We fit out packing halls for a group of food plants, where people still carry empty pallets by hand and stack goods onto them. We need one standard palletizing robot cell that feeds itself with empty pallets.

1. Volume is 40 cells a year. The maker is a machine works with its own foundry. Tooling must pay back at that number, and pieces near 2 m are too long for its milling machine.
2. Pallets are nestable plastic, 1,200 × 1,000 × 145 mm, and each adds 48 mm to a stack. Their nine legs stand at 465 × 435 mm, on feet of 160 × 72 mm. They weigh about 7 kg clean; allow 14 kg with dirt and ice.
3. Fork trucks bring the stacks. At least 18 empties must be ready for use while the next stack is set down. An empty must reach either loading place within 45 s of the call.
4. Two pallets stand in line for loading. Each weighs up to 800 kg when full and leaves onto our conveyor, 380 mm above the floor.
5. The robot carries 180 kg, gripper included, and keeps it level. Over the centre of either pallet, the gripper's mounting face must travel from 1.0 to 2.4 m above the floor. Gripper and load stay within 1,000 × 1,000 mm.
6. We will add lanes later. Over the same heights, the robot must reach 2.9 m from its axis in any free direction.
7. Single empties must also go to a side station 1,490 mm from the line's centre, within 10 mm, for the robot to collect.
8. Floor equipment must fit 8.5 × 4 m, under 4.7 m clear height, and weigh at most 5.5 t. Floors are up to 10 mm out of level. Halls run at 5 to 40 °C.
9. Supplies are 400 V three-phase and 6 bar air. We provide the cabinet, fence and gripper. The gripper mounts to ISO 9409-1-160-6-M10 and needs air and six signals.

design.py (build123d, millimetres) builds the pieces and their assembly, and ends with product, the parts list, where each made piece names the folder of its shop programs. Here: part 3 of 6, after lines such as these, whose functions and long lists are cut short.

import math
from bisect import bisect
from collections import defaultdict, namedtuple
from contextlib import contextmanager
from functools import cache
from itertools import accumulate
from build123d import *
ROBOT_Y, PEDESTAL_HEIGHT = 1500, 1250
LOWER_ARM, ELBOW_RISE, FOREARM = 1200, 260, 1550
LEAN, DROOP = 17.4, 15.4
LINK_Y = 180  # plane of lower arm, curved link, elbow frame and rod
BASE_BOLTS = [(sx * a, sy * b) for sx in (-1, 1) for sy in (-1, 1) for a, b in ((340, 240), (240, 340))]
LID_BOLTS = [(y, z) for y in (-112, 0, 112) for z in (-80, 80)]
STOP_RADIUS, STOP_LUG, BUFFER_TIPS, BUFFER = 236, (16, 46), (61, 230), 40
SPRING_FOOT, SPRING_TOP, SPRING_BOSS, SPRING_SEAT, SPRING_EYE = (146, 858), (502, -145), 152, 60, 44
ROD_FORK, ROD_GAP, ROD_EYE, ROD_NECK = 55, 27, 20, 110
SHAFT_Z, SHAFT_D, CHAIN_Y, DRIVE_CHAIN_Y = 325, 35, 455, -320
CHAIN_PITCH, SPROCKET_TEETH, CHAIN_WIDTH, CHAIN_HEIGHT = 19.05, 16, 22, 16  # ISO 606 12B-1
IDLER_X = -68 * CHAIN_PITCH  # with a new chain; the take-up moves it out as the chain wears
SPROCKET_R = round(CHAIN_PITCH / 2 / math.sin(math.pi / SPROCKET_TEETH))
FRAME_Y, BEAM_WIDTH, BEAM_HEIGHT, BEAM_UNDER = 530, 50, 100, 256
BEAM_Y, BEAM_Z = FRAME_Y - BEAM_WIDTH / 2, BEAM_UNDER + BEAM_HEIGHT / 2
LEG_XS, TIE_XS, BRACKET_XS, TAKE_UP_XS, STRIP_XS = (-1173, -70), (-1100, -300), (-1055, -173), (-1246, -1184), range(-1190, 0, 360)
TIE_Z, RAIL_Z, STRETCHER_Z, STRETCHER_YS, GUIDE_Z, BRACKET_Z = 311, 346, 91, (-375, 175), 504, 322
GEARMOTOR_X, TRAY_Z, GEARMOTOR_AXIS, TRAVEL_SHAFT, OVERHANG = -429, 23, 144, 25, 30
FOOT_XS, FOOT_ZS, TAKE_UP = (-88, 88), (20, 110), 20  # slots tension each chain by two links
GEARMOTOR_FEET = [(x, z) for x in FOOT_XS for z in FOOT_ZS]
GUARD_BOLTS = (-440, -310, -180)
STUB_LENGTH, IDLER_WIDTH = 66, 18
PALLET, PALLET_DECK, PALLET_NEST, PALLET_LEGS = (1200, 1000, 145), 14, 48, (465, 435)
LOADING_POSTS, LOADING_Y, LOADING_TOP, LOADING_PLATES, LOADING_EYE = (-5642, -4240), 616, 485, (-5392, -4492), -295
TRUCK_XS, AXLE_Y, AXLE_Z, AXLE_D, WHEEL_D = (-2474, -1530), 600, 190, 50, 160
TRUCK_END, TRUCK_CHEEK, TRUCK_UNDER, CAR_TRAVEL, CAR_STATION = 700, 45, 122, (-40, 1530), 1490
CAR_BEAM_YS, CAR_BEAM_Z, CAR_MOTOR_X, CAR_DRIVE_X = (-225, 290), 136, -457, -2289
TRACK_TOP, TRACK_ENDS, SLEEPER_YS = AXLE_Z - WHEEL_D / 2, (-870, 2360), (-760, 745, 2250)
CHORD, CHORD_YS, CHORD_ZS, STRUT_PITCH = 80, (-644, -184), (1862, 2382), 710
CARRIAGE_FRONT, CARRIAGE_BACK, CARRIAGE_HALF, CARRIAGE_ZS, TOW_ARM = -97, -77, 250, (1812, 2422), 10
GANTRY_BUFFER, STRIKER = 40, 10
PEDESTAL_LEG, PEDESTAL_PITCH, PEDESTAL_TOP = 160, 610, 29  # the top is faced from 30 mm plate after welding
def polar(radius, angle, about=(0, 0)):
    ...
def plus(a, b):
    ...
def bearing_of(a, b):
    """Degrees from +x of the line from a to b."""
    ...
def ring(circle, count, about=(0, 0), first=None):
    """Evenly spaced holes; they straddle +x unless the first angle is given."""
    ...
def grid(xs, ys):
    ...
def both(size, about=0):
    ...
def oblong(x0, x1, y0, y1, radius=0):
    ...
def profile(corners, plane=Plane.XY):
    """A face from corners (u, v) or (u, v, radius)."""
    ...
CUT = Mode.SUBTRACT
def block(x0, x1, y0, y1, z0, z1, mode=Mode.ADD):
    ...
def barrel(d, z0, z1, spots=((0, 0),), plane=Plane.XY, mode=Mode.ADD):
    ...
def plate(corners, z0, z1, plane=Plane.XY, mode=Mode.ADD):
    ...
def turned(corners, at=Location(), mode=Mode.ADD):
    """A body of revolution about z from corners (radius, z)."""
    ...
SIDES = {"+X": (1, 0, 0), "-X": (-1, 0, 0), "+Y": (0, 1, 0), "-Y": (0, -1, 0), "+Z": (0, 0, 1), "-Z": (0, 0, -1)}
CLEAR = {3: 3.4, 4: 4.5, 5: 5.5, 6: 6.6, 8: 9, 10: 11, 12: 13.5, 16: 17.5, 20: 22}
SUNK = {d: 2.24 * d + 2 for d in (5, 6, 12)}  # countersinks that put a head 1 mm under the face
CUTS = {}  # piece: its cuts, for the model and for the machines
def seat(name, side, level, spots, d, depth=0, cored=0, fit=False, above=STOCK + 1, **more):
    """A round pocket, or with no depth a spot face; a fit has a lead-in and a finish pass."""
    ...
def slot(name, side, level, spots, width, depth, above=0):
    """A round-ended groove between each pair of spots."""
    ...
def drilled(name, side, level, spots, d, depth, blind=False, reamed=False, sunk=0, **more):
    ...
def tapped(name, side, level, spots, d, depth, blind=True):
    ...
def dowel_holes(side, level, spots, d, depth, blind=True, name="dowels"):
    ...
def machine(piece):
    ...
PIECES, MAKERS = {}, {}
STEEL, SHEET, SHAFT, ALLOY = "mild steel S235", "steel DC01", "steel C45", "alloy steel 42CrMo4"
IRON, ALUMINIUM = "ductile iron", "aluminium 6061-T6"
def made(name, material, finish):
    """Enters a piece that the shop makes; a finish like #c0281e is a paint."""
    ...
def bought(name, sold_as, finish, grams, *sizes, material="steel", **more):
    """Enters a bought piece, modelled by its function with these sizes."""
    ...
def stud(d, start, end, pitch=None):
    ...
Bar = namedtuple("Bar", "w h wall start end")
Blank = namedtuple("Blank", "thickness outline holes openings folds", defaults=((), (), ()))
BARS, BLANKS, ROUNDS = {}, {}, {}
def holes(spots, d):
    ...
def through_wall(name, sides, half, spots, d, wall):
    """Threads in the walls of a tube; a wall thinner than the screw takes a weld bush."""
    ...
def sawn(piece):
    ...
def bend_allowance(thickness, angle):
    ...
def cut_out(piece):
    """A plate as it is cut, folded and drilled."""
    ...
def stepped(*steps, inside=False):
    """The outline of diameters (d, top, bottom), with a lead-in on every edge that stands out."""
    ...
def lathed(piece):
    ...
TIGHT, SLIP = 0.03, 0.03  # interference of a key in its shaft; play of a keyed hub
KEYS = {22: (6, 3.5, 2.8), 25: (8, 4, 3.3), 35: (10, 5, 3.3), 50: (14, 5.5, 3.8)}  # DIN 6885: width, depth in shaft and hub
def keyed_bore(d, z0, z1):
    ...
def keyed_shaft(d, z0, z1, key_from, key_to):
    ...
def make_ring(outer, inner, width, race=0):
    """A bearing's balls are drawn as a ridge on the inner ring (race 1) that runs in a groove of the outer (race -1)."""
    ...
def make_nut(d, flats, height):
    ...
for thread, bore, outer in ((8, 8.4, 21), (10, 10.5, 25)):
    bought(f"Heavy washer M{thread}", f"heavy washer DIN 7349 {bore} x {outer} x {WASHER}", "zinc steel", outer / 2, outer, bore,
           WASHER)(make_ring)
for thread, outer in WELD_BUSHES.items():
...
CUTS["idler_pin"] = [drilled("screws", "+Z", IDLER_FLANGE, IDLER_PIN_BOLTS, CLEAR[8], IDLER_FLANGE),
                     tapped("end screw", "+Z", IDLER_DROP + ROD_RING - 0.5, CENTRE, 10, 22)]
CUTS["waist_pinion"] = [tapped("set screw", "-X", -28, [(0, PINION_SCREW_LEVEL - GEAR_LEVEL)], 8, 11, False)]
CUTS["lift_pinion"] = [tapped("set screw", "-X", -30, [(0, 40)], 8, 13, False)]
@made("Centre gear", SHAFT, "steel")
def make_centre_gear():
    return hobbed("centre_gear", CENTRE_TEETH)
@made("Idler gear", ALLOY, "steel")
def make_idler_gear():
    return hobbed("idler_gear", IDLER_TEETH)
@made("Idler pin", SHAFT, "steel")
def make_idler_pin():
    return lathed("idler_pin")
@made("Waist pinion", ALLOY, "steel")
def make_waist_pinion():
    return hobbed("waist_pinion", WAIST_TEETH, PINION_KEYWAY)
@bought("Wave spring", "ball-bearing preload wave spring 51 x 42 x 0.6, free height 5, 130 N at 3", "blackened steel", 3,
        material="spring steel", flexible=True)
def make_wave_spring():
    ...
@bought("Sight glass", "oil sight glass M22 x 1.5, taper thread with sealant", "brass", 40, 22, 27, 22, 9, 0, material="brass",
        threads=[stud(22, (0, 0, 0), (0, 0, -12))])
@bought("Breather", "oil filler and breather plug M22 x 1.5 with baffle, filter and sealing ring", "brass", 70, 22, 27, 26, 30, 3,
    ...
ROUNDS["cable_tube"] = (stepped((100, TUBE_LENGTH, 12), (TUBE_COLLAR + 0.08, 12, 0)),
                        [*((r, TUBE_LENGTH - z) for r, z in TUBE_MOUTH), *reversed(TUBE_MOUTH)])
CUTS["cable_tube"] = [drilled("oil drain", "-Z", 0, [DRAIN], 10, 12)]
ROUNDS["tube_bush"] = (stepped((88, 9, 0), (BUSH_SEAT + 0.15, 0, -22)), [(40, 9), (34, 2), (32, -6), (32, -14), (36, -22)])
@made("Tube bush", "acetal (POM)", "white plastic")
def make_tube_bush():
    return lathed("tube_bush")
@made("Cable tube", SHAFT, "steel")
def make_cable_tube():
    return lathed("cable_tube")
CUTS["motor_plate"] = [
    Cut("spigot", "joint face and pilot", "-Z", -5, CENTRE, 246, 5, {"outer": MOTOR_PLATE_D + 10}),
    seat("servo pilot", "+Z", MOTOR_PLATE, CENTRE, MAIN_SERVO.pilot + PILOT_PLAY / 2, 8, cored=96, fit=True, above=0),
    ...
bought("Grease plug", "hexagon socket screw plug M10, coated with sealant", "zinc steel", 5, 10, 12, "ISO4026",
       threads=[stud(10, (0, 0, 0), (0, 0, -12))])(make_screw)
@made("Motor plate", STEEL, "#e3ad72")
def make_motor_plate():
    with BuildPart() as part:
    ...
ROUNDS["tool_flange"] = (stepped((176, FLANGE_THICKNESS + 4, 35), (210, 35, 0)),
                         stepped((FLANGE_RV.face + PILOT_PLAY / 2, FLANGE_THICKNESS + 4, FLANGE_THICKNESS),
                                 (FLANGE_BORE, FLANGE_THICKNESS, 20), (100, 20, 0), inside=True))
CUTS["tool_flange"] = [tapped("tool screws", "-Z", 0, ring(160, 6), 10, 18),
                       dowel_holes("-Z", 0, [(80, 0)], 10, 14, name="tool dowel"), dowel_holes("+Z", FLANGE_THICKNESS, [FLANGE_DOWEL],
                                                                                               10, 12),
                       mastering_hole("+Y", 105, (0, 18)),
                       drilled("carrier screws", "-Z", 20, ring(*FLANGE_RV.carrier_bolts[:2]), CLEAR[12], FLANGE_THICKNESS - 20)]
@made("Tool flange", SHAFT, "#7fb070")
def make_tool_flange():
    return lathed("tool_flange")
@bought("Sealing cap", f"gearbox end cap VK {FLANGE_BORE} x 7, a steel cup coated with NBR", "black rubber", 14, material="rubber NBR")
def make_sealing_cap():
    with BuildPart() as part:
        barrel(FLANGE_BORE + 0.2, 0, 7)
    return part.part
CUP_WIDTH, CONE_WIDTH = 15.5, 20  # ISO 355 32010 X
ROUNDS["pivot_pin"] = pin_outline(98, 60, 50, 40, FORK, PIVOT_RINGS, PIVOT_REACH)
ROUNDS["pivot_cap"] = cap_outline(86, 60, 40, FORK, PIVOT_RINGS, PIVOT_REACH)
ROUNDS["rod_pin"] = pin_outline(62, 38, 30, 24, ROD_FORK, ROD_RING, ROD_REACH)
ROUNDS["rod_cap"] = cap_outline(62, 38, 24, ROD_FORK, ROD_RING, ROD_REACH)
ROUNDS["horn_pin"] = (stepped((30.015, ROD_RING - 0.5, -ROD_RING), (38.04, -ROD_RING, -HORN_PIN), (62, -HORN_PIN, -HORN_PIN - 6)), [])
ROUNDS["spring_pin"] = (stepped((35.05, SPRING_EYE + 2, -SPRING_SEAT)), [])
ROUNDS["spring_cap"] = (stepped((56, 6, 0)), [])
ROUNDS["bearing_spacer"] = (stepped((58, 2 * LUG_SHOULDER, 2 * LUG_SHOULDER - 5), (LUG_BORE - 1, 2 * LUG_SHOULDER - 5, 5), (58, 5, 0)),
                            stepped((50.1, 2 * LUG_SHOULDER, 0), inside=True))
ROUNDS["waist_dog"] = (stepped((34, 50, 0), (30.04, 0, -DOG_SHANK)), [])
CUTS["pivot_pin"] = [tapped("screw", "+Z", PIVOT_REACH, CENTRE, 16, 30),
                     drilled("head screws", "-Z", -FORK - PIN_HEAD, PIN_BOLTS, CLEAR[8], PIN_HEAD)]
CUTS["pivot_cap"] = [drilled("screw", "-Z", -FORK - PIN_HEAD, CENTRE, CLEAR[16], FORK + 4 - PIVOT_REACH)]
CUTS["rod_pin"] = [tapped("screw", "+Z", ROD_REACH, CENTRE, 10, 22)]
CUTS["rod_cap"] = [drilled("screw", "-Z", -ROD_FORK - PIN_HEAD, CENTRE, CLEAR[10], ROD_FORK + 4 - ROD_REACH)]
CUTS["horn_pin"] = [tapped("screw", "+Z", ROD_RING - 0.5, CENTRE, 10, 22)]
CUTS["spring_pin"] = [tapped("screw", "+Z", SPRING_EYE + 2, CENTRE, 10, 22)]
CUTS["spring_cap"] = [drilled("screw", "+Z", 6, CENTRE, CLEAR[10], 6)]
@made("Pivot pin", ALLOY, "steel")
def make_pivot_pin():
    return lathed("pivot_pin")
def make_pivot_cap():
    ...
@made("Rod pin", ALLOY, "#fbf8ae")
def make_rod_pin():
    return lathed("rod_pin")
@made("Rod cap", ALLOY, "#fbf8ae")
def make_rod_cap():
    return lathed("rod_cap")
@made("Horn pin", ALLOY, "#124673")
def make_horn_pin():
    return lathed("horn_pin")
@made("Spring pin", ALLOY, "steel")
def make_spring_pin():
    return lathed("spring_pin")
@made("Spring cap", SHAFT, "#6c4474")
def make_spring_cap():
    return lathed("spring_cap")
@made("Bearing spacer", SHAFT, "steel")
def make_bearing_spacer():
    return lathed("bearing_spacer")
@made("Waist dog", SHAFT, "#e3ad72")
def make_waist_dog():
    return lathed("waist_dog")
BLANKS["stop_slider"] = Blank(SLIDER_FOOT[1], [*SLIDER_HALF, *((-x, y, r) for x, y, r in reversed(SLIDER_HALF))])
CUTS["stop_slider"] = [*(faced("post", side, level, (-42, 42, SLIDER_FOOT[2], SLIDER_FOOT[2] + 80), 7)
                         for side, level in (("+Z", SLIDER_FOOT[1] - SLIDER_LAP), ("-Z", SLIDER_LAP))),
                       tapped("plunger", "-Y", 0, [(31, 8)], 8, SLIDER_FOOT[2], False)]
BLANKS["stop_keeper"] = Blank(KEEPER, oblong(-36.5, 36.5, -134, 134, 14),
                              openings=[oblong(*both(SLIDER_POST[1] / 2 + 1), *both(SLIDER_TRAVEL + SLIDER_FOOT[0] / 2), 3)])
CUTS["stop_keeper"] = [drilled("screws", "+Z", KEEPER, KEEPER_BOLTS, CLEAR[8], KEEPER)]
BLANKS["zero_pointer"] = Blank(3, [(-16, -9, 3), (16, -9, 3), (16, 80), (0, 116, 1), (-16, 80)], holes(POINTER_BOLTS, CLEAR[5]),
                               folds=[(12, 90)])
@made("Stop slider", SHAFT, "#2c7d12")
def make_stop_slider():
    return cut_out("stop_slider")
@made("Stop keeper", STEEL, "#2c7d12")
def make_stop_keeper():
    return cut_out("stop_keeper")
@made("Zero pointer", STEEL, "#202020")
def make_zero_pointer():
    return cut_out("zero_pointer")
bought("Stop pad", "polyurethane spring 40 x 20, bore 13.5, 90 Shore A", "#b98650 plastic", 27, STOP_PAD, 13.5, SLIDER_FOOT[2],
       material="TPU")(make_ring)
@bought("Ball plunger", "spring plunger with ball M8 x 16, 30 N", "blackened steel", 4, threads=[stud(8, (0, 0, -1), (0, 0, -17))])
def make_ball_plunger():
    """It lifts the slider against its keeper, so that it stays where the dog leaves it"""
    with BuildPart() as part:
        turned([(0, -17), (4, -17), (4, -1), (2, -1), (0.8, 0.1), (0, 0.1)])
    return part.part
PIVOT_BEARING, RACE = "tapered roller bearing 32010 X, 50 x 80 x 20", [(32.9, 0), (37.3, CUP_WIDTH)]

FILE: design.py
@bought("Pivot bearing inner", PIVOT_BEARING, "steel", 250, [(25, 0), *RACE, (33, CONE_WIDTH), (25, CONE_WIDTH)])
@bought("Pivot bearing outer", PIVOT_BEARING, "steel", 130, [(40, 0), *((r + 0.03, z) for r, z in RACE), (40, CUP_WIDTH)])
def make_tapered_ring(corners):
    """The cone with its rollers, or the cup, whose back is z = 0."""
    with BuildPart() as part:
        turned(corners)
    return part.part


@bought("Circlip", "circlip for bores DIN 472 62 x 2", "blackened steel", 11, material="spring steel")
def make_circlip():
    with BuildPart() as part:
        barrel(65, 0, 2)
        barrel(55.6, 0, 2, [(0.8, 0)], mode=CUT)
        barrel(7, 0, 2, grid([28], both(7)))
        barrel(2.5, 0, 2, grid([28], both(7)), mode=CUT)
        block(20, 40, -4, 4, 0, 2, CUT)
    return part.part


made("Link cap", ALLOY, "#6c4474")(make_pivot_cap)
made("Wrist cap", ALLOY, "#124673")(make_pivot_cap)
for title, unit, (bore, between, outer, width, race), grams in (
        ("Rod", "double-row ball bearing 3206 2RS, 30 x 62 x 23.8", (30, 45, 62, 23.8, 1), (145, 145)),
        ("Pinion", "BEARING 6205", (25, 33.6, 52, 15, 0), (40, 90))):
    bought(f"{title} bearing inner", unit, "steel", grams[0], between, bore, width, race)(make_ring)
    bought(f"{title} bearing outer", unit, "steel", grams[1], outer, between + 0.06, width, -race)(make_ring)
for outer, bore, width in ((80, 60, 8), (120, 100, 12)):
    bought(f"Lip seal {outer}", f"radial shaft seal DIN 3760 A {bore} x {outer} x {width}", "black rubber", outer / 2, outer + 0.1,
           bore, width, material="rubber NBR")(make_ring)
bought("End washer", "heavy washer 10.5 x 38 x 6", "zinc steel", 50, 38, 10.5, 6)(make_ring)

BLANKS["rod_eye"] = Blank(HOUSING, [(-44, -44, 44), (22, -44, 44), (70, -18, 60), (ROD_NECK, -18), (ROD_NECK, 18), (70, 18, 60),
                                    (22, 44, 44), (-44, 44, 44)])
CUTS["rod_eye"] = [seat("bearing seat 62 K7", "+Z", HOUSING, CENTRE, HOUSING_SEAT, ROD_EYE + ROD_RING, fit=True, above=0),
                   seat("shoulder", "+Z", ROD_EYE - ROD_RING, CENTRE, 55, ROD_EYE - ROD_RING + 0.5, above=0), CIRCLIP_GROOVE]
# A plug closes each end of the tube. Its collar has land for an unbroken fillet round the tube, and for another round the eye
ROD_TUBE, ROD_COLLAR = (50, 4), 12
ROD_ENDS = (ROD_NECK + ROD_COLLAR, FOREARM - ROD_NECK - ROD_COLLAR)
ROUNDS["rod_plug"] = (stepped((ROD_TUBE[0] - 2 * ROD_TUBE[1] - 0.2, ROD_COLLAR + 20, ROD_COLLAR), (62, ROD_COLLAR, 0)), [])


@made("Levelling rod", STEEL, "#e8926c")
def make_levelling_rod():
    with BuildPart() as part:
        barrel(ROD_TUBE[0], *ROD_ENDS, plane=Plane.YZ)
        barrel(ROD_TUBE[0] - 2 * ROD_TUBE[1], *ROD_ENDS, plane=Plane.YZ, mode=CUT)
    return part.part


@made("Rod plug", STEEL, "#e8926c")
def make_rod_plug():
    return lathed("rod_plug")


@made("Rod eye", STEEL, "#e8926c")
def make_rod_eye():
    return cut_out("rod_eye")


SPRING_HEAD = polar(math.hypot(*SPRING_TOP), 90 - LEAN + bearing_of((0, 0), SPRING_TOP), LINK_FOOT)
SPRING_LENGTH, SPRING_NOSE = math.dist(SPRING_FOOT, SPRING_HEAD), 310
# The spring is 504 long at the end of the shoulder's range and 487 with the forward buffer squeezed by half; it would be solid at 470.
GAS_SPRING = "nitrogen gas spring balancer 15 kN, 24 kN pushed in, 690 between spherical eyes, stroke 220, with bellows"


def spring_eye(z, toward):
    barrel(104, -SPRING_EYE / 2, SPRING_EYE / 2, [(0, z)], ACROSS)
    block(-44, 44, -SPRING_EYE / 2, SPRING_EYE / 2, *sorted((z, z + 72 * toward)))
    barrel(35.1, -SPRING_EYE, SPRING_EYE, [(0, z)], ACROSS, CUT)


@bought("Gas spring rod", GAS_SPRING, "#6c4474 paint", 5500)
def make_gas_spring_rod():
    with BuildPart() as part:
        spring_eye(0, 1)
        barrel(88, 72, 88)
        barrel(36, 88, 375)
    return part.part


@bought("Gas spring barrel", GAS_SPRING, "#6c4474 paint", 11000)
def make_gas_spring_barrel():
    with BuildPart() as part:
        spring_eye(SPRING_LENGTH, -1)
        turned([*stepped((96, SPRING_LENGTH - 72, SPRING_LENGTH - 100), (82, SPRING_LENGTH - 100, SPRING_NOSE)),
                (18.03, SPRING_NOSE), (18.03, 596), (0, 596), (0, SPRING_LENGTH - 72)])
    return part.part


@bought("Bellows", GAS_SPRING, "#6c4474 plastic", 180, material="rubber NBR")
def make_bellows():
    """A dust boot on the rod's collar, into which the barrel slides."""
    folds = [(52.5 if k % 2 else 43.5, 88 + (SPRING_NOSE - 80) * k / 14) for k in range(15)]
    with BuildPart() as part:
        turned([*folds, *((r - 2, z) for r, z in reversed(folds))])
    return part.part


@bought("Shoulder buffer", "polyurethane buffer 50 x 40, M10", "#b98650 plastic", 90, 50, 22, BUFFER, 10, 16, material="TPU",
        threads=[stud(10, (0, 0, 0), (0, 0, -16))])
@bought("Gantry buffer", "polyurethane buffer 40 x 40, M8, 60 J in 20 mm", "black plastic", 70, 40, 40, GANTRY_BUFFER, 8, 10,
        material="TPU",
        threads=[stud(8, (0, 0, 0), (0, 0, -10))])
def make_buffer(foot, tip, height, thread, length):
    with BuildPart() as part:
        turned([(0, -length), (thread / 2, -length), (thread / 2, 0), (foot / 2, 0), (tip / 2, height, 4), (0, height)])
    return part.part


# ---------------------------------------------------------------- electrics of the arm
def make_barrel_switch(reach):
    """Its lock nut stands on z = 0."""
    with BuildPart() as part:
        barrel(18, -reach, 12)
        with BuildSketch():
            RegularPolygon(12, 6, major_radius=False)
        extrude(amount=4)
    return part.part


def barrel_switch(name, reach):
    bought(name, f"inductive proximity switch M18 x 1, {reach + 12:g} long, flush, 24 V, 8 mm, with lock nut", "#a8ecec plastic", reach + 12,
           reach, material="brass", threads=[stud(18, (0, 0, 0), (0, 0, -reach))])(make_barrel_switch)


barrel_switch("Waist switch", 45)


@bought("Window trim", "rubber U-section edge trim for a 24 mm edge, 360 long", "black rubber", 60, material="rubber NBR", flexible=True)
def make_window_trim():
    with BuildPart() as part:
        plate(round_window(4), -2.5, BEAD + 2.5)
        plate(round_window(-5), -3, BEAD + 3, mode=CUT)
        fillet([edge for face in part.faces().filter_by(Plane.XY) for edge in face.inner_wires()[0].edges()], 4)
        add(beads([(0, 0, 0)])[0].cut(*cable_windows([(0, 0, 0)])), mode=CUT)
    return part.part


@bought("Cheek grommet", "rubber sleeve grommet 54 x 48, cut to 82 long", "black rubber", 55, material="rubber NBR")
def make_cheek_grommet():
    with BuildPart() as part:
        turned([(24, -82, 2), (27, -82), (27, 0), (32, 0), (32, 4, 1), (24, 4, 4)])
    return part.part


LID, BOARD_AT, BOARD, BOARD_BOLTS, STANDOFF = 4, 52, (72, 110, 1.6), grid(both(31), both(50)), 12
# Heavy-duty housings of sizes 24 B and 10 B: middle on the lid, and pitch of the screws along them
LID_SOCKETS, SOCKET_FLANGE = {"Power socket": ((-70, 0), 130), "Signal socket": ((-18, 20), 83)}, 6
TOOL_INLETS = {"Tool socket": (-30, -48), "Air inlet": (-4, -48)}


def socket_bolts(pitch):
    return grid(both(16), both(pitch / 2))


BLANKS["box_lid"] = Blank(LID, oblong(-126, 126, -94, 94, 10), holes(LID_BOLTS, CLEAR[6]),
                          [oblong(*both(17.5, x), *both(pitch / 2 - 11, y), 3) for (x, y), pitch in LID_SOCKETS.values()])
CUTS["box_lid"] = [tapped("socket screws", "+Z", LID, [plus(s, at) for at, pitch in LID_SOCKETS.values() for s in socket_bolts(pitch)],
                          4, LID,
                          False),
                   tapped("tool inlets", "+Z", LID, list(TOOL_INLETS.values()), 14, LID, False),
                   drilled("standoffs", "+Z", LID, [plus(s, (BOARD_AT, 0)) for s in BOARD_BOLTS], 4.2, LID)]
BLANKS["harness_post"] = Blank(5, [(-34, 0, 5), (124, 0, 5), (124, 34, 5), (34, 34, 4), (34, 195, 6), (-34, 195, 6)],
                               holes([(x, 17) for x, _ in POST_HOLES.spots], CLEAR[8]), folds=[(44, 90)])
POST_CLAMP = (0, 122)
CUTS["harness_post"] = through_wall("clamp", ["+Y"], 54, [POST_CLAMP], 8, 5)


@made("Box lid", STEEL, "#1d4d10")
def make_box_lid():
    return cut_out("box_lid")


@made("Harness post", STEEL, "#fbf8ae")
def make_harness_post():
    return cut_out("harness_post")

@bought("Power socket", "heavy-duty bulkhead socket 24 B with four modules 3 x 40 A 690 V, one module 8 x 16 A and a leading PE contact",
        "#18c8f0 paint", 420, LID_SOCKETS["Power socket"][1], material="aluminium")
@bought("Signal socket", "heavy-duty bulkhead socket 10 B, 24 poles + PE, 250 V 10 A", "#1a4f8a paint", 240,
        LID_SOCKETS["Signal socket"][1],
        material="aluminium")
def make_bulkhead_socket(pitch):
    with BuildPart() as part:
        plate(oblong(-21.5, 21.5, *both(pitch / 2 + 5), 4), 0, SOCKET_FLANGE)
        plate(oblong(-21, 21, *both(pitch / 2 - 5), 4), SOCKET_FLANGE, 36)
        block(-16.5, 16.5, *both(pitch / 2 - 12), -14, 0)
        plate(oblong(-18, 18, *both(pitch / 2 - 8), 3), 24, 36, mode=CUT)
        barrel(CLEAR[4], 0, SOCKET_FLANGE, socket_bolts(pitch), mode=CUT)
    return part.part


@bought("Tool socket", "M12 panel plug, 8 poles with solder cups, M14 x 1", "nickel brass", 22, 10, 16, material="brass",
        threads=[stud(14, (0, 0, 0), (0, 0, -10))])
@bought("Air inlet", "push-in bulkhead fitting for 8 mm hose, M14 x 1", "nickel brass", 24, 6, -10, material="brass",
        threads=[stud(14, (0, 0, 0), (0, 0, -10))])
def make_inlet(bore, floor):
    with BuildPart() as part:
        add(make_nut(6, 17, 5))
        barrel(14, -10, 0)
        barrel(12, 0, 20)
        barrel(bore, floor, 20, mode=CUT)
    return part.part


@bought("Tool outlet", "outlet block with an M12 coupler, 8 poles, and a self-closing push-in coupler for 8 mm hose", "black plastic", 70,
        material="PA6-GF30")
def make_tool_outlet():
    with BuildPart() as part:
        plate(oblong(-30, 30, -7, 7, 3), 0, 10)
        plate(oblong(-18, 18, -16, 16, 2), 0, 28)
        barrel(12, -26, 0, grid(both(9), [16]), ACROSS)
        barrel(6, -26, 16, [(9, 16)], ACROSS, CUT)
        barrel(CLEAR[5], 0, 10, OUTLET_BOLTS, mode=CUT)
    return part.part


@bought("Earth bar", "brass earth bar 10 x 10 with nine screw terminals for 6 mm2", "brass", 80, material="brass")
def make_earth_bar():
    with BuildPart() as part:
        block(-50, 50, -5, 5, 0, 10)
        barrel(6, 10, 13, grid(range(-32, 33, 8), [0]))
        barrel(CLEAR[5], 0, 10, EARTH_BAR_BOLTS, mode=CUT)
    return part.part


@made("Encoder board", "FR4", "green")
def make_encoder_board():
    with BuildPart() as part:
        plate(oblong(*both(BOARD[0] / 2), *both(BOARD[1] / 2)), 0, BOARD[2])
        barrel(3.2, 0, BOARD[2], BOARD_BOLTS, mode=CUT)
        barrel(2.6, 0, BOARD[2], [(-17.1, 22.2), (-28.9, -24.2)], mode=CUT)  # for the cell's holder
    return part.part


PIECES["Standoff"], MAKERS["Standoff"] = {"bought": f"STANDOFF M3x{STANDOFF}"}, lambda: make_ring(4.2, 3, STANDOFF)


def make_cable_clamp(bore, height):
    """A lined clamp on a spacer with an M8 stud; the bundle runs along x."""
    with BuildPart() as part:
        barrel(8, -10, 0)
        barrel(16, 0, height - bore / 2)
        barrel(bore + 8, -10, 10, [(0, height)], Plane.YZ)
        barrel(bore, -10, 10, [(0, height)], Plane.YZ, CUT)
    return part.part


CLAMPS = {"Base clamp": (35, 42), "Trunk clamp": (35, LINK_Y - TRUNK_CLAMP_SEAT), "Arm clamp": (25, 34), "Elbow clamp": (25, 125),
          "Small clamp": (19, 18), "Car clamp": (15, 14), "Sensor clamp": (7, 14), "Gantry clamp": (17, 26), "Branch clamp": (12, 26),
          "Mast clamp": (12, -CARRIAGE_BACK), "Tow clamp": (17, CARRIAGE_BACK - TOW_ARM - CHORD_YS[1])}  # bore, height
for title, sizes in CLAMPS.items():
    bought(title, f"hinged cable clamp {sizes[0]} mm on a {sizes[1]} mm spacer, M8", "black plastic", 30 + sizes[1], *sizes,
           material="PA6-GF30", threads=[stud(8, (0, 0, 0), (0, 0, -10))])(make_cable_clamp)


# ---------------------------------------------------------------- pedestal
PEDESTAL_LEGS, PEDESTAL_ANCHORS = grid(*[both(PEDESTAL_PITCH / 2)] * 2), grid(both(120), both(120))
BLANKS["floor_plate"] = Blank(10, oblong(-505, 505, -505, 505, 20),
                              holes([plus(leg, s) for leg in PEDESTAL_LEGS for s in PEDESTAL_ANCHORS], 20))
CUTS["floor_plate"] = [tapped("earth screw", "+Z", 10, [(80, 470)], 8, 10, False)]
for thread, outer in ((6, 11), (8, 15)):
    bought(f"Earth lock washer M{thread}", f"serrated lock washer DIN 6798 A {thread}.4", "zinc steel", outer / 20, outer, thread + 0.4,
           0.8)(make_ring)
BLANKS["pedestal_foot"] = Blank(30, oblong(-160, 160, -160, 160, 10))
BLANKS["pedestal_top"] = Blank(30, oblong(-400, 400, -400, 400, 12), [(0, 0, 300)])
BLANKS["pedestal_gusset"] = Blank(12, [(0, 0), (70, 0), (70, 12), (10, 120), (0, 120)])
BARS["pedestal_leg"] = Bar(PEDESTAL_LEG, PEDESTAL_LEG, 10, 40, PEDESTAL_HEIGHT - PEDESTAL_TOP)
BARS["pedestal_beam"] = Bar(100, 150, 6, *both((PEDESTAL_PITCH - PEDESTAL_LEG) / 2))
CUTS["pedestal_foot"] = [drilled("anchors", "+Z", 30, PEDESTAL_ANCHORS, CLEAR[16], 30)]
CUTS["pedestal_top"] = [*faced_in_bands("base seat", PEDESTAL_TOP, (-400, 400), (-400, -190, 190, 400), "+Z", 2),
                        tapped("base bolts", "+Z", PEDESTAL_TOP, BASE_BOLTS, 20, PEDESTAL_TOP, False),
                        dowel_holes("+Z", PEDESTAL_TOP, BASE_DOWELS, 16, PEDESTAL_TOP, False)]


@made("Floor plate", STEEL, "#202020")
def make_floor_plate():
    return cut_out("floor_plate")


@made("Pedestal foot", STEEL, "#fcc4fc")
def make_pedestal_foot():
    return cut_out("pedestal_foot")


@made("Pedestal top", STEEL, "#48487c")
def make_pedestal_top():
    return cut_out("pedestal_top")


@made("Pedestal gusset", STEEL, "#fcfc94")
def make_pedestal_gusset():
    return cut_out("pedestal_gusset")


@made("Pedestal leg", STEEL, "#bcbc30")
def make_pedestal_leg():
    return sawn("pedestal_leg")


@made("Pedestal beam", STEEL, "#fcbc94")
def make_pedestal_beam():
    return sawn("pedestal_beam")


made("Pedestal brace", STEEL, "#5c7c40")(make_pedestal_beam)


def make_floor_anchor(d, grip, shims):
    """Rod, washer and nut as one, without the 9 d of rod that are bonded into the floor; drawn on a level floor, without shims"""
    with BuildPart() as part:
        barrel(d, -grip, d + 8 + shims)
        barrel(2 * d, 0, 2.5)
        with BuildSketch(Plane.XY.offset(2.5)):
            RegularPolygon(0.75 * d, 6, major_radius=False)
        extrude(amount=0.9 * d)
    return part.part


# By what they grip; the last number is the rod to spare for shims under pedestal, gantry and track
ANCHORS = {10: ("Floor anchor", 12, 0), 20: ("Long floor anchor", 12, 10), 40: ("Pedestal anchor", 16, 10)}
for grip, (title, thread, shims) in ANCHORS.items():
    bought(title, f"bonded floor anchor M{thread} for a {grip + shims} mm plate, with nut and washer", "zinc steel",
           30 + 2 * (grip + shims), thread, grip, shims)(make_floor_anchor)


# ---------------------------------------------------------------- conveyors
# Bracket bearing units UCFB 207 and 210; on a side beam the bracket slopes, to keep its upper screw off the tube's corner
BEARING_BOLTS = {SHAFT_D: [(-55, 0), (-87, -23), (-87, 23)], AXLE_D: [(-68, 0), (-114, -29), (-114, 29)]}
BEARING_SCREWS, BEARING_RADII, BEARING_SLOPE = {SHAFT_D: 8, AXLE_D: 10}, {SHAFT_D: 45, AXLE_D: 56}, 6
BEAM_BEARING_BOLTS = [polar(math.hypot(*s), bearing_of((0, 0), s) + BEARING_SLOPE, (0, SHAFT_Z - BEAM_Z))
                      for s in BEARING_BOLTS[SHAFT_D]]
BRACKET_SPOTS = [x + dx for x in BRACKET_XS for dx in both(36)]
BOX_BOLTS, SOCKET_BOX_Y, SENSOR_Y = grid(both(68), [0]), 340, 100
INNER_Y = FRAME_Y - BEAM_WIDTH


def slots(spots, d):
    """Openings along x, about these spots, in which screws of this size can be set."""
    return [oblong(*both((TAKE_UP + CLEAR[d]) / 2, x), *both(CLEAR[d] / 2, y), CLEAR[d] / 2) for x, y in spots]


BEAM_START = -1272
BARS["side_beam"] = Bar(BEAM_WIDTH, BEAM_HEIGHT, 8, BEAM_START, 45)
CUTS["side_beam"] = [
    *(seat("shaft hole", side, BEAM_WIDTH / 2 * SIDES[side][1], [(0, SHAFT_Z - BEAM_Z)], 43, 11, above=0) for side in ("-Y", "+Y")),
    *through_wall("bearing screws", ("-Y", "+Y"), BEAM_WIDTH / 2, BEAM_BEARING_BOLTS, 8, 8),
    *through_wall("take-up screws", ("-Y", "+Y"), BEAM_WIDTH / 2, grid(TAKE_UP_XS, [0]), 8, 8),
    *through_wall("bracket screws", ("-Y", "+Y"), BEAM_WIDTH / 2, grid(BRACKET_SPOTS, [BRACKET_Z - BEAM_Z]), 6, 8)]
BARS["idler_beam"] = Bar(BEAM_WIDTH, BEAM_HEIGHT, 8, BEAM_START, TIE_XS[0] - 25)  # for the middle chain
CUTS["idler_beam"] = through_wall("take-up screws", ["-Y"], BEAM_WIDTH / 2, grid(TAKE_UP_XS, [0]), 8, 8)
RAIL_ENDS = (round(IDLER_X) + 68, -68)
BARS["cross_tie"] = BARS["tail_tie"] = Bar(50, 50, 3, *both(INNER_Y))
BARS["sensor_tie"] = Bar(50, 30, 0, *both(INNER_Y))  # it clears drive chain and guard with the legs fully down
SENSOR_TIE_Z = TIE_Z + (BARS["cross_tie"].h - BARS["sensor_tie"].h) / 2
CUTS["tail_tie"] = through_wall("rail screw", ["+Z"], 25, CENTRE, 6, 3)
CUTS["sensor_tie"] = [tapped("box screws", "-Y", -25, [plus(s, (SOCKET_BOX_Y, 0)) for s in BOX_BOLTS], 6, 14),
                      tapped("sensor screws", "+Z", 15, grid(both(26, SENSOR_Y), [0]), 6, 14), tapped("rail screw", "+Z", 15, CENTRE, 6, 14)]
BARS["chain_rail"], BARS["middle_rail"] = Bar(2 * (INNER_Y - CHAIN_Y), 20, 0, *RAIL_ENDS), Bar(45, 20, 0, *RAIL_ENDS)
CUTS["chain_rail"] = [tapped("strip screws", "+Z", 10, grid(STRIP_XS, [0]), 5, 10)]
CUTS["middle_rail"] = [*CUTS["chain_rail"], drilled("screws", "+Z", 10, grid(TIE_XS, [0]), CLEAR[6], 20, sunk=SUNK[6])]
# The wear strip's ridge runs between the inner plates of a 12B-1 chain. Shoulder screws hold the strip down without clamping it: the
# first fixes it where the chain runs on, and slots at the others let it grow or shrink by 35 K
STRIP, RIDGE, STRIP_GROWTH, STRIP_SHOULDER = (30, 10), (10.7, 2), 6, 5
STRIP_TOP, STRIP_FLOOR = STRIP[1] + RIDGE[1], STRIP_SHOULDER - 0.2
STRIP_HALF = [(STRIP[0] / 2, 0), (STRIP[0] / 2, STRIP[1]), (RIDGE[0] / 2, STRIP[1]), (RIDGE[0] / 2 - 0.5, STRIP_TOP)]
STRIP_SECTION = [*STRIP_HALF, *((-y, z) for y, z in reversed(STRIP_HALF))]
STRIP_SLOTS = [(end, 0) for x in STRIP_XS[1:] for end in both(STRIP_GROWTH, x)]
CUTS["wear_strip"] = [seat("fixed head", "+Z", STRIP_TOP, [(STRIP_XS[0], 0)], 12, STRIP_TOP - STRIP_FLOOR, above=0),
                      slot("sliding heads", "+Z", STRIP_TOP, STRIP_SLOTS, 12, STRIP_TOP - STRIP_FLOOR),
                      slot("sliding shoulders", "+Z", STRIP_FLOOR, STRIP_SLOTS, 7.2, STRIP_FLOOR + 0.5),
                      drilled("fixed shoulder", "+Z", STRIP_FLOOR, [(STRIP_XS[0], 0)], 7.2, STRIP_FLOOR)]
BARS["upper_leg"], BARS["lower_leg"] = Bar(40, 40, 4, 60, BEAM_UNDER - 12), Bar(50, 50, 4, 10, 185)
# The screws of a leg or post draw the inner tube to one wall of the outer; their slots level the conveyor so far either way.
LEG_BOLT_ZS, LEVELLING, LEG_PLAY, POST_PLAY = (115, 155), 15, 2, 4
CUTS["upper_leg"] = through_wall("height screws", ["-Y"], 20, grid(LEG_BOLT_ZS, [0]), 10, 4)
CUTS["lower_leg"] = [slot("height slot", "-Y", -25, [(LEG_BOLT_ZS[0] - LEVELLING, 0), (LEG_BOLT_ZS[1] + LEVELLING, 0)], CLEAR[10], 5)]
BLANKS["foot_gusset"] = Blank(4, [(0, 0), (30, 0), (30, 8), (5, 42), (0, 42)])
BARS["stretcher"] = Bar(50, 50, 3, LEG_XS[0] + 25, LEG_XS[1] - 25)
CUTS["stretcher"] = through_wall("guard screws", ["-Y"], 25, grid(GUARD_BOLTS, [6]), 6, 3)
FOOT_ANCHORS = grid(both(40), [0])
BLANKS["leg_plate"] = Blank(12, oblong(-62, 62, -25, 25, 4))
BLANKS["foot_plate"] = Blank(10, oblong(-56, 56, -40, 40, 6), holes(FOOT_ANCHORS, CLEAR[12]))
# A jack screw in a lug on the beam pushes the take-up plate out by its tail, and then bears the chain's pull.
TAKE_UP_PLATE, TAKE_UP_NOSE, TAKE_UP_TAIL, JACK_Z, JACK_SCREW = 12, -1354, -1150, 278, 40
BLANKS["take_up_plate"] = Blank(TAKE_UP_PLATE, [(TAKE_UP_NOSE, 354, 26), (TAKE_UP_NOSE, 300, 30), (TAKE_UP_NOSE + 70, 266, 20),
                                                (TAKE_UP_TAIL, 266, 3), (TAKE_UP_TAIL, 354, 3)],
                                [(IDLER_X, SHAFT_Z, CLEAR[12])], slots([(x + TAKE_UP / 2, BEAM_Z) for x in TAKE_UP_XS], 8))
BARS["jack_lug"] = Bar(16, 16, 0, TAKE_UP_TAIL + 4, TAKE_UP_TAIL + 16)
CUTS["jack_lug"] = [tapped("jack screw", "+X", BARS["jack_lug"].end, CENTRE, 8, 12, False)]
# A third bearing, on an arm from the sensor tie, takes the drive chain's pull beside its sprocket
BEARING_ARM_Y = DRIVE_CHAIN_Y + 52
BLANKS["bearing_arm"] = Blank(12, [(TIE_XS[1] + 25, TIE_Z - 5), (-150, SHAFT_Z - 46, 40), (46, SHAFT_Z - 46, 40), (46, SHAFT_Z + 44, 40),
                                   (-110, SHAFT_Z + 44, 40), (TIE_XS[1] - 19, TIE_Z + 40, 4), (TIE_XS[1] - 19, TIE_Z + 25),
                                   (TIE_XS[1] + 25, TIE_Z + 25)], [(0, SHAFT_Z, 43)])
CUTS["bearing_arm"] = [tapped("bearing screws", "+Z", 12, [plus(s, (0, SHAFT_Z)) for s in BEARING_BOLTS[SHAFT_D]], 8, 12, False)]
ROUNDS["stub_axle"] = (stepped((20.015, STUB_LENGTH + IDLER_WIDTH, STUB_LENGTH), (36, STUB_LENGTH, 0)), [])
CUTS["stub_axle"] = [tapped("screw", "-Z", 0, CENTRE, 12, 22)]
BARS["side_guide"], GUIDE_MITRE = Bar(20, 50, 0, -1357, 45), 60  # the mitre leads the pallet in
CUTS["side_guide"] = [tapped("bracket screws", "-Y", -10, grid(BRACKET_SPOTS, [0]), 6, 20, False)]
BRACKET_HALF = [(52, BRACKET_Z - 22, 3), (52, BRACKET_Z + 22, 3), (20, BRACKET_Z + 22, 4), (20, GUIDE_Z - 22, 4), (52, GUIDE_Z - 22, 3),
                (52, GUIDE_Z + 20, 3)]
BLANKS["guide_bracket"] = Blank(6, [*BRACKET_HALF, *((-x, z, r) for x, z, r in reversed(BRACKET_HALF))],
                                holes(grid(both(36), (BRACKET_Z, GUIDE_Z)), CLEAR[6]))

for title, front in (("chain_guard", -486), ("long_chain_guard", -540)):
    BLANKS[title] = Blank(2, [(front, 78, 3), (-100, 78, 3), (-100, 280, 10), (front + 125, 280, 60), (front, 228, 25)],
                          holes(grid(GUARD_BOLTS, [STRETCHER_Z + 6]), CLEAR[6]))
# The tray hangs between the stretchers; its flat starts at the top of the near wall.
TRAY_WALL, TRAY_FLOOR = 62, STRETCHER_YS[1] - STRETCHER_YS[0] - 70
GEARMOTOR_Y = DRIVE_CHAIN_Y + OVERHANG
TRAY_FACE = TRAY_WALL + bend_allowance(5, 90) + GEARMOTOR_Y - STRETCHER_YS[0] - 35  # where the motor's face lies on the flat
BLANKS["motor_tray"] = Blank(5, oblong(-175, 175, 0, 2 * TRAY_WALL + TRAY_FLOOR + 2 * bend_allowance(5, 90), 5),
                             openings=slots([plus(s, (0, TRAY_FACE)) for s in GEARMOTOR_FEET], 10),
                             folds=[(TRAY_WALL, 90), (TRAY_WALL + TRAY_FLOOR + bend_allowance(5, 90), 90)])
BARS["nut_bar"] = Bar(20, 12, 0, *both(170))
CUTS["nut_bar"] = [tapped("motor screws", "+Z", 6, grid(FOOT_XS, [0]), 10, 12, False)]
SPROCKET_HUB, DRIVE_HUB, HUB_RADIUS, SET_SCREW_Z = (0, 34), (-34, 26), 31, 18
SHAFT_KEY, DRIVE_KEY = 32, 56
# Sprocket, its key and that key's length; where the sprocket sits, the side of its hub, and the middle of the key
Wheel = namedtuple("Wheel", "piece key length y side middle")
SHAFT_WHEELS = [Wheel("Drive sprocket", "Drive key", DRIVE_KEY, DRIVE_CHAIN_Y, 1, DRIVE_CHAIN_Y + sum(DRIVE_HUB) / 2),
                *(Wheel("Shaft sprocket", "Shaft key", SHAFT_KEY, y, side, y + 14 * side) for y,
                  side in ((-CHAIN_Y, 1), (CHAIN_Y, -1), (0, 1)))]
BARS["drive_shaft"] = Bar(SHAFT_D, 0, 0, *both(FRAME_Y + 42))
CUTS["drive_shaft"] = [slot("keyways 10 N9", "+Z", SHAFT_D / 2, [(y, 0) for w in SHAFT_WHEELS for y in both(w.length / 2 - 5, w.middle)],
                            *KEYS[SHAFT_D][:2])]


@made("Side beam", STEEL, "#177a45")
def make_side_beam():
    return sawn("side_beam")


@made("Cross tie", STEEL, "#2c107c")
def make_cross_tie():
    return sawn("cross_tie")


@made("Sensor tie", STEEL, "#177a45")
def make_sensor_tie():
    return sawn("sensor_tie")


@made("Tail tie", STEEL, "#2c107c")
def make_tail_tie():
    return sawn("tail_tie")


@made("Idler beam", STEEL, "#177a45")
def make_idler_beam():
    return sawn("idler_beam")


@made("Middle rail", STEEL, "#177a45")
def make_middle_rail():
    return sawn("middle_rail")


@made("Bearing arm", STEEL, "#177a45")
def make_bearing_arm():
    return cut_out("bearing_arm")


@made("Jack lug", STEEL, "#177a45")
def make_jack_lug():
    return sawn("jack_lug")


@made("Foot gusset", STEEL, "#14c090")
def make_foot_gusset():
    return cut_out("foot_gusset")


@made("Chain rail", STEEL, "#177a45")
def make_chain_rail():
    return sawn("chain_rail")


@made("Wear strip", "HDPE", "black plastic")
def make_wear_strip():
    with BuildPart() as part:
        plate(STRIP_SECTION, *RAIL_ENDS, Plane.YZ)
        machine("wear_strip")
    return part.part


@bought("Shoulder screw", f"slotted pan head screw with shoulder DIN 923 M5 x {STRIP_SHOULDER}", "zinc steel", 4,
        threads=[stud(5, (0, 0, 0), (0, 0, -7))])
def make_shoulder_screw():
    with BuildPart() as part:
        barrel(5, -7, 0)
        barrel(7, 0, STRIP_SHOULDER)
        barrel(11, STRIP_SHOULDER, STRIP_SHOULDER + 2.7)
        block(-6, 6, -0.6, 0.6, STRIP_SHOULDER + 1.4, STRIP_SHOULDER + 3, CUT)
    return part.part


@made("Upper leg", STEEL, "#7cdc50")
def make_upper_leg():
    return sawn("upper_leg")


@made("Lower leg", STEEL, "#fcd000")
def make_lower_leg():
    return sawn("lower_leg")


@made("Stretcher", STEEL, "#2c107c")
def make_stretcher():
    return sawn("stretcher")


@made("Side guide", ALUMINIUM, "#14e0fc")
def make_side_guide():
    width, height, _, start, _ = BARS["side_guide"]
    with BuildPart() as part:
        add(sawn("side_guide"))
        plate([(start, -width / 2), (start + width * math.tan(math.radians(GUIDE_MITRE)), width / 2), (start, width / 2)], *both(height),
              mode=CUT)
    return part.part


@made("Drive shaft", ALLOY, "steel")
def make_drive_shaft():
    return sawn("drive_shaft")


@made("Nut bar", STEEL, "#2c107c")
def make_nut_bar():
    return sawn("nut_bar")


@made("Leg plate", STEEL, "#202020")
def make_leg_plate():
    return cut_out("leg_plate")


@made("Foot plate", STEEL, "#203c38")
def make_foot_plate():
    return cut_out("foot_plate")


@made("Take-up plate", STEEL, "#c0108c")
def make_take_up_plate():
    return cut_out("take_up_plate")


@made("Guide bracket", STEEL, "#fc84cc")
def make_guide_bracket():
    return cut_out("guide_bracket")


@made("Chain guard", SHEET, "#14c090")
def make_chain_guard():
    return cut_out("chain_guard")


@made("Long chain guard", SHEET, "#c06810")
def make_long_chain_guard():
    return cut_out("long_chain_guard")


@made("Motor tray", STEEL, "#2c107c")
def make_motor_tray():
    return cut_out("motor_tray")


@made("Stub axle", SHAFT, "zinc steel")
def make_stub_axle():
    return lathed("stub_axle")


made("Car side beam", STEEL, "#ace070")(make_side_beam)


@bought("Shaft key", "parallel key DIN 6885 A 10 x 8 x 32", "steel", 19, SHAFT_D, SHAFT_KEY)
@bought("Drive key", "parallel key DIN 6885 A 10 x 8 x 56", "steel", 34, SHAFT_D, DRIVE_KEY)
@bought("Axle key", "parallel key DIN 6885 A 14 x 9 x 40", "steel", 37, AXLE_D, 40)
def make_key(d, length):
    width, sunk, proud = KEYS[d]
    with BuildPart() as part:
        plate(oblong(*both(length / 2), *both((width + TIGHT) / 2), width / 2), d / 2 - sunk, d / 2 + proud - 0.3)
    return part.part


IDLER = "idler sprocket 12B-1, 16 teeth, on a sealed ball bearing, bore 20"


def hub_thread(bore):
    return [{**stud(8, (0, HUB_RADIUS, SET_SCREW_Z), (0, bore / 2, SET_SCREW_Z)), "male": False}]


@bought("Shaft sprocket", "sprocket 12B-1, 16 teeth, bore 35 with keyway, tapped M8", "steel", 1000, SHAFT_D + SLIP, SPROCKET_HUB,
        threads=hub_thread(SHAFT_D))
@bought("Drive sprocket", "double-hub sprocket 12B-1, 16 teeth, bore 35 with keyway, tapped M8", "steel", 1400, SHAFT_D + SLIP, DRIVE_HUB,
        threads=hub_thread(SHAFT_D))
@bought("Motor sprocket", "sprocket 12B-1, 16 teeth, bore 25 with keyway, tapped M8", "steel", 1000, TRAVEL_SHAFT, (0, 26),
        threads=hub_thread(TRAVEL_SHAFT))
@bought("Idler sprocket", IDLER, "steel", 520, 32.06, None)
def make_sprocket(bore, hub):
    with BuildPart() as part:
        barrel(2 * SPROCKET_R + 12, -5.5, 5.5)
        barrel(13, -6, 6, ring(2 * SPROCKET_R + 2, SPROCKET_TEETH), mode=CUT)
        if hub:
            barrel(2 * HUB_RADIUS, *hub)
            keyed_bore(bore, hub[0] - 6, hub[1])
            barrel(8, -HUB_RADIUS, 0, [(0, SET_SCREW_Z)], ACROSS, CUT)
        else:
            barrel(52, *both(IDLER_WIDTH / 2 - 1))
            barrel(bore, *both(IDLER_WIDTH), mode=CUT)
    return part.part


bought("Idler inner ring", IDLER, "steel", 70, 32, 20, IDLER_WIDTH)(make_ring)


def make_roller_chain(centres):
    """An endless chain as a band, with a groove where the teeth run; its links are not drawn"""
    with BuildPart() as part:
        for radius, half, mode in ((SPROCKET_R + CHAIN_HEIGHT / 2, CHAIN_WIDTH / 2, Mode.ADD), (SPROCKET_R + 6.02, 6, CUT),
                                   (SPROCKET_R - CHAIN_HEIGHT / 2, CHAIN_WIDTH, CUT)):
            plate(oblong(-radius, centres + radius, -radius, radius, radius), -half, half, mode=mode)
    return part.part


MOTOR_SHAFT, CAR_MOTOR_SHAFT = (GEARMOTOR_X, TRAY_Z + GEARMOTOR_AXIS), (CAR_MOTOR_X, CAR_BEAM_Z + 26 + GEARMOTOR_AXIS)
for title, centres, colour in (("Carrying chain", -IDLER_X, "#1414e0 paint"),
                               ("Drive chain", math.dist(MOTOR_SHAFT, (0, SHAFT_Z)), "blackened steel"),
                               ("Car drive chain", math.dist(CAR_MOTOR_SHAFT, (0, SHAFT_Z)), "blackened steel")):
    links = round(2 * centres / CHAIN_PITCH) + SPROCKET_TEETH
    bought(title, f"roller chain ISO 606 12B-1, {links} links", colour, 22 * links, centres)(make_roller_chain)


def make_bearing_housing(bore):
    r, (tail, half), edge = BEARING_RADII[bore], BEARING_BOLTS[bore][2], BEARING_SCREWS[bore] + 4
    with BuildPart() as part:
        turned([(0, 0), (r, 0), (r - 2, bore - 4, 6), (0, bore - 4)])
        plate(oblong(tail - edge, 0, *both(half + edge), 10), 0, 12)
        barrel(bore + 14.06, 0, bore, mode=CUT)
        barrel(bore + 20.06, 3.98, bore - 7.98, mode=CUT)
        barrel(CLEAR[BEARING_SCREWS[bore]], 0, 12, BEARING_BOLTS[bore], mode=CUT)
    return part.part


def make_bearing_insert(bore):
    with BuildPart() as part:
        add(make_ring(bore + 14, bore, bore - 4, 1))
        add(Pos(0, 0, bore - 4) * make_ring(bore + 14, bore, 6))
    return part.part


for title, bore, model, colour in (("Shaft", SHAFT_D, 207, "#b4e8ec paint"), ("Axle", AXLE_D, 210, "#9c84e0 paint")):
    unit = f"bracket ball bearing unit UCFB {model}, bore {bore}, with clamp collar"
    bought(f"{title} bearing housing", unit, colour, 30 * bore, bore)(make_bearing_housing)
    bought(f"{title} bearing insert", unit, "steel", 11 * bore, bore)(make_bearing_insert)


def motor_body(centre, radius, start, end, box_side):
    """A ribbed three-phase motor along z with its fan cowl and terminal box."""
    turned([(0, start), (radius - 14, start), (radius - 14, end - 90), (radius, end - 90), (radius, end, 18), (radius - 26, end),
            (radius - 28, end - 3), (0, end - 3)], Pos(*centre))
    with BuildSketch(Plane.XY.offset(start + 10)) as ribs:
        with Locations(centre), PolarLocations(radius - 10, 16):
            Rectangle(14, 4)
    extrude(ribs.sketch, end - start - 100)
    x0, x1 = sorted((centre[0] + box_side * (radius - 24), centre[0] + box_side * (radius + 40)))
    plate(oblong(x0, x1, *both(42, centre[1]), 6), start + 30, start + 140)


def make_gearmotor_case(box_side, shaft):
    """Foot-mounted; the output face is z = 0 and the foot lies toward -y."""
    with BuildPart() as part:
        motor_body((0, -32), 100, 130, 400, box_side)
        plate([(-72, 2 - GEARMOTOR_AXIS), (72, 2 - GEARMOTOR_AXIS), (72, 60, 60), (-72, 60, 60)], 0, 130)
        block(-102, 102, -GEARMOTOR_AXIS, 14 - GEARMOTOR_AXIS, 0, 130)
        barrel(CLEAR[10], GEARMOTOR_AXIS - 14, GEARMOTOR_AXIS, GEARMOTOR_FEET, ACROSS, CUT)
        barrel(shaft + 0.06, 0, 61, mode=CUT)
    return part.part


def make_gearmotor_shaft(d, reach):
    with BuildPart() as part:
        keyed_shaft(d, -reach, 60, 4 - reach, -6)
    return part.part


for title, side, shaft, unit in (
        ("Light", 1, (SHAFT_D, 70), "helical geared motor 0.75 kW 400 V 1.9 A, 36:1, 39 rpm, 170 N m, 7 kN overhung load"),
        ("Heavy", -1, (SHAFT_D, 70), "helical geared motor 1.1 kW 400 V 2.6 A, 36:1, 39 rpm, 250 N m, 7 kN overhung load"),
        ("Travel", 1, (TRAVEL_SHAFT, 40), "helical geared motor 0.75 kW 400 V 1.9 A, 12:1, 117 rpm, 57 N m, with brake and encoder")):
    bought(f"{title} gearmotor", unit, "#7c6010 paint", 26000, side, shaft[0])(make_gearmotor_case)
    bought(f"{title} gearmotor shaft", unit, "steel", 390 if title == "Travel" else 990, *shaft)(make_gearmotor_shaft)


@bought("Socket box", "field box with isolator, 400 V inlet, 2 A fuses for 24 V and sockets for motor and sensors", "grey plastic", 600,
        material="PC V0")
def make_socket_box():
    with BuildPart() as part:
        plate(oblong(-78, 78, -14, 14, 4), 0, 6)
        plate(oblong(-58, 58, -38, 38, 6), 0, 64)
        barrel(CLEAR[6], 0, 6, BOX_BOLTS, mode=CUT)
    return part.part


@bought("Pallet sensor", "photoelectric sensor bar 24 V, M12 socket", "#b4d098 plastic", 350, material="PC")
def make_pallet_sensor():
    with BuildPart() as part:
        plate(oblong(-14, 14, -36, 36, 4), 0, 6)
        plate([(-14, 6), (14, 6), (14, 44), (206, 44), (206, 58), (-14, 58)], -14, 14, ACROSS)
        barrel(CLEAR[6], 0, 6, grid([0], both(26)), mode=CUT)
    return part.part


@bought("Pallet", "nestable nine-leg HDPE pallet 1200 x 1000", "#54fc10 plastic", 7200, material="HDPE", prop=True)
def make_pallet():
    length, width, height = PALLET

    def cup(z0, z1, wall):
        return Solid.make_loft([profile(oblong(*both(80 + z / 6 - wall), *both(36 + z / 6 - wall), 26 + z / 6 - wall),
                                        Plane.XY.offset(z)).outer_wire()
                                for z in (z0, z1)], True)

    legs = [Pos(*spot) for spot in grid(*((-pitch, 0, pitch) for pitch in PALLET_LEGS))]
    with BuildPart() as part:
        plate(oblong(*both(length / 2), *both(width / 2), 20), height - PALLET_DECK, height)
        add([at * cup(0, height - PALLET_DECK, 0) for at in legs])
        add([at * cup(PALLET_NEST, height, 6) for at in legs], mode=CUT)
    return part.part


# ---------------------------------------------------------------- fork-truck guides at the loading conveyor
LOADING_ANCHORS = grid(both(80), [0])
BLANKS["loading_foot"] = Blank(10, oblong(-105, 105, -60, 60, 6), holes(LOADING_ANCHORS, CLEAR[12]))
BARS["loading_socket"], BARS["loading_post"] = Bar(100, 100, 8, 10, 125), Bar(80, 80, 5, 10, LOADING_TOP)
BARS["loading_beam"] = Bar(80, 80, 5, *both((LOADING_POSTS[1] - LOADING_POSTS[0]) / 2 - 40))
POST_BOLT_Z, LOADING_PLAY = 64, 8  # the plates centre a pallet to within the play that the side guides leave it
LOADING_REACH = LOADING_Y - PALLET[1] / 2 - LOADING_PLAY
CUTS["loading_socket"] = [slot("height slot", "-Y", -50, [(POST_BOLT_Z, 0), (POST_BOLT_Z + 2 * LEVELLING, 0)], CLEAR[10], 9)]
CUTS["loading_post"] = through_wall("screw", ["-Y"], 40, [(POST_BOLT_Z, 0)], 10, 5)
# The light barrier crosses the station aslant, through the middle legs of a stack; the conveyor's own sensor sees a single pallet. Each
# head turns and slides with its rod, until the clamp's set screw holds it on the other.
ROD_CLAMP_BOLTS, ROD_CLAMP_Z, SENSOR_ROD = grid(both(17), [0]), 18, (0, 3)
BARS["rod_clamp"] = Bar(25, 20, 0, -25, 25)
CUTS["rod_clamp"] = [drilled("rod", "+Z", 10, [SENSOR_ROD], 10.1, 20), drilled("screws", "-Y", -12.5, ROD_CLAMP_BOLTS, CLEAR[5], 25),
                     tapped("set screw", "-Y", -12.5, CENTRE, 6, 12, False)]
CUTS["loading_beam"] = through_wall("clamp screws", ["-Y"], 40, [plus(s, (LOADING_EYE, ROD_CLAMP_Z)) for s in ROD_CLAMP_BOLTS], 5, 5)
BLANKS["loading_plate"] = Blank(5, oblong(-125, 125, 0, 180, 3), folds=[(82, 30)])
BLANKS["loading_rib"] = Blank(6, [(0, 0), (130, 0), (130, 20), (52, 140), (32.8, 140), (0, 83.3, 6)])


@made("Loading foot", STEEL, "#202020")
def make_loading_foot():
    return cut_out("loading_foot")


@made("Loading socket", STEEL, "#544478")
def make_loading_socket():
    return sawn("loading_socket")


@made("Loading post", STEEL, "#68bca0")
def make_loading_post():
    return sawn("loading_post")


@made("Loading beam", STEEL, "#fce8dc")
def make_loading_beam():
    return sawn("loading_beam")


@made("Loading plate", STEEL, "#fcfcf4")
def make_loading_plate():
    return cut_out("loading_plate")


@made("Loading rib", STEEL, "#303030")
def make_loading_rib():
    return cut_out("loading_rib")


@made("Rod clamp", STEEL, "#fcfcd0")
def make_rod_clamp():
    return sawn("rod_clamp")


@bought("Photo eye", "retro-reflective light barrier 24 V on a 10 mm rod", "black plastic", 220, 22, 32)
@bought("Reflector", "prism reflector on a 10 mm rod", "black plastic", 190, 34, 14)
def make_photo_eye(width, depth):
    """It looks along +y."""
    with BuildPart() as part:
        barrel(10, -175, 82)
        plate(oblong(*both(width / 2), *both(depth / 2), 2), 82, 120)
        barrel(width - 6, -depth / 2 - 1, 0, [(0, 101)], ACROSS)
    return part.part


# ---------------------------------------------------------------- transfer car
CAR_X, GAUGE = sum(TRUCK_XS) / 2, TRUCK_XS[1] - TRUCK_XS[0]
CHEEK_PLATE, END_BOLT_ZS = 15, (142, 236)
# One truck guides the car: its eccentric rollers are set 0.5 off the rail's head. Those of the other stand 5 off, and leave the gauge free.
ROLLER_Y, ROLLER_XS, ROLLER_BLOCK, ROLLER_SEAT, ROLLER_WINDOW = 420, (50, 45.3), 50, 117, 172
CHEEK_OUT = TRUCK_CHEEK + CHEEK_PLATE / 2
SLEEPER_ANCHORS, TRACK_BOLTS = grid(both(110), [0]), grid(both(32), [0])
BLANKS["sleeper"] = Blank(20, oblong(-130, 130, -75, 75, 8))
BLANKS["rail_pad"] = Blank(20, oblong(-90, 90, -50, 50, 8))
CUTS["sleeper"] = [drilled("anchors", "+Z", 20, SLEEPER_ANCHORS, CLEAR[12], 20)]
CUTS["rail_pad"] = [tapped("rail screws", "+Z", 20, TRACK_BOLTS, 10, 20, False)]
BLANKS["car_stop"] = Blank(20, [(0, 0), (72, 0), (72, 30), (24, 115, 5), (0, 115)])
CUTS["car_stop"] = [tapped("buffer", "-X", 0, [(AXLE_Z - TRACK_TOP, 10)], 8, 14)]  # two buffers at each end take the car's 29 J
ROLLER_NOTCHES = [corner for a, b in (both(ROLLER_BLOCK / 2, y) for y in both(ROLLER_Y))
                  for corner in ((a, TRUCK_UNDER), (a, ROLLER_WINDOW, 6), (b, ROLLER_WINDOW, 6), (b, TRUCK_UNDER))]
BARS["roller_block"] = Bar(ROLLER_BLOCK, 20, 0, *both(ROLLER_BLOCK / 2))
CUTS["roller_block"] = [drilled("collar 24 H7", "-Z", -10, CENTRE, 24, 20, reamed=True)]
BLANKS["truck_cheek"] = Blank(CHEEK_PLATE, [(-TRUCK_END, TRUCK_UNDER), *ROLLER_NOTCHES,
                                            *oblong(*both(TRUCK_END), TRUCK_UNDER, BEAM_UNDER)[1:]],
                              holes(grid(both(AXLE_Y), [AXLE_Z]), 60))
CUTS["truck_cheek"] = [
    tapped("bearing screws", "+Z", CHEEK_PLATE, [(end * (AXLE_Y + u), AXLE_Z + v) for end in (-1, 1) for u, v in BEARING_BOLTS[AXLE_D]],
           BEARING_SCREWS[AXLE_D], CHEEK_PLATE, False),
    *(tapped("end screws", side, TRUCK_END * SIDES[side][0], grid(END_BOLT_ZS, [CHEEK_PLATE / 2]), 8, 16) for side in ("-X", "+X"))]
BLANKS["truck_end"] = Blank(12, oblong(-70, 70, TRUCK_UNDER, BEAM_UNDER, 4), holes(grid(both(TRUCK_CHEEK), END_BOLT_ZS), CLEAR[8]))
BLANKS["car_gusset"] = Blank(8, [(0, 0), (10, 0), (48, 80), (48, 100), (0, 100)])
BLANKS["car_motor_plate"] = Blank(6, oblong(-118, 118, -70, 70, 5),
                                  openings=slots([plus(s, (0, GEARMOTOR_Y - CAR_BEAM_YS[0])) for s in GEARMOTOR_FEET], 10))
BARS["car_beam"] = Bar(60, 40, 4, *both(GAUGE / 2 - CHEEK_OUT))
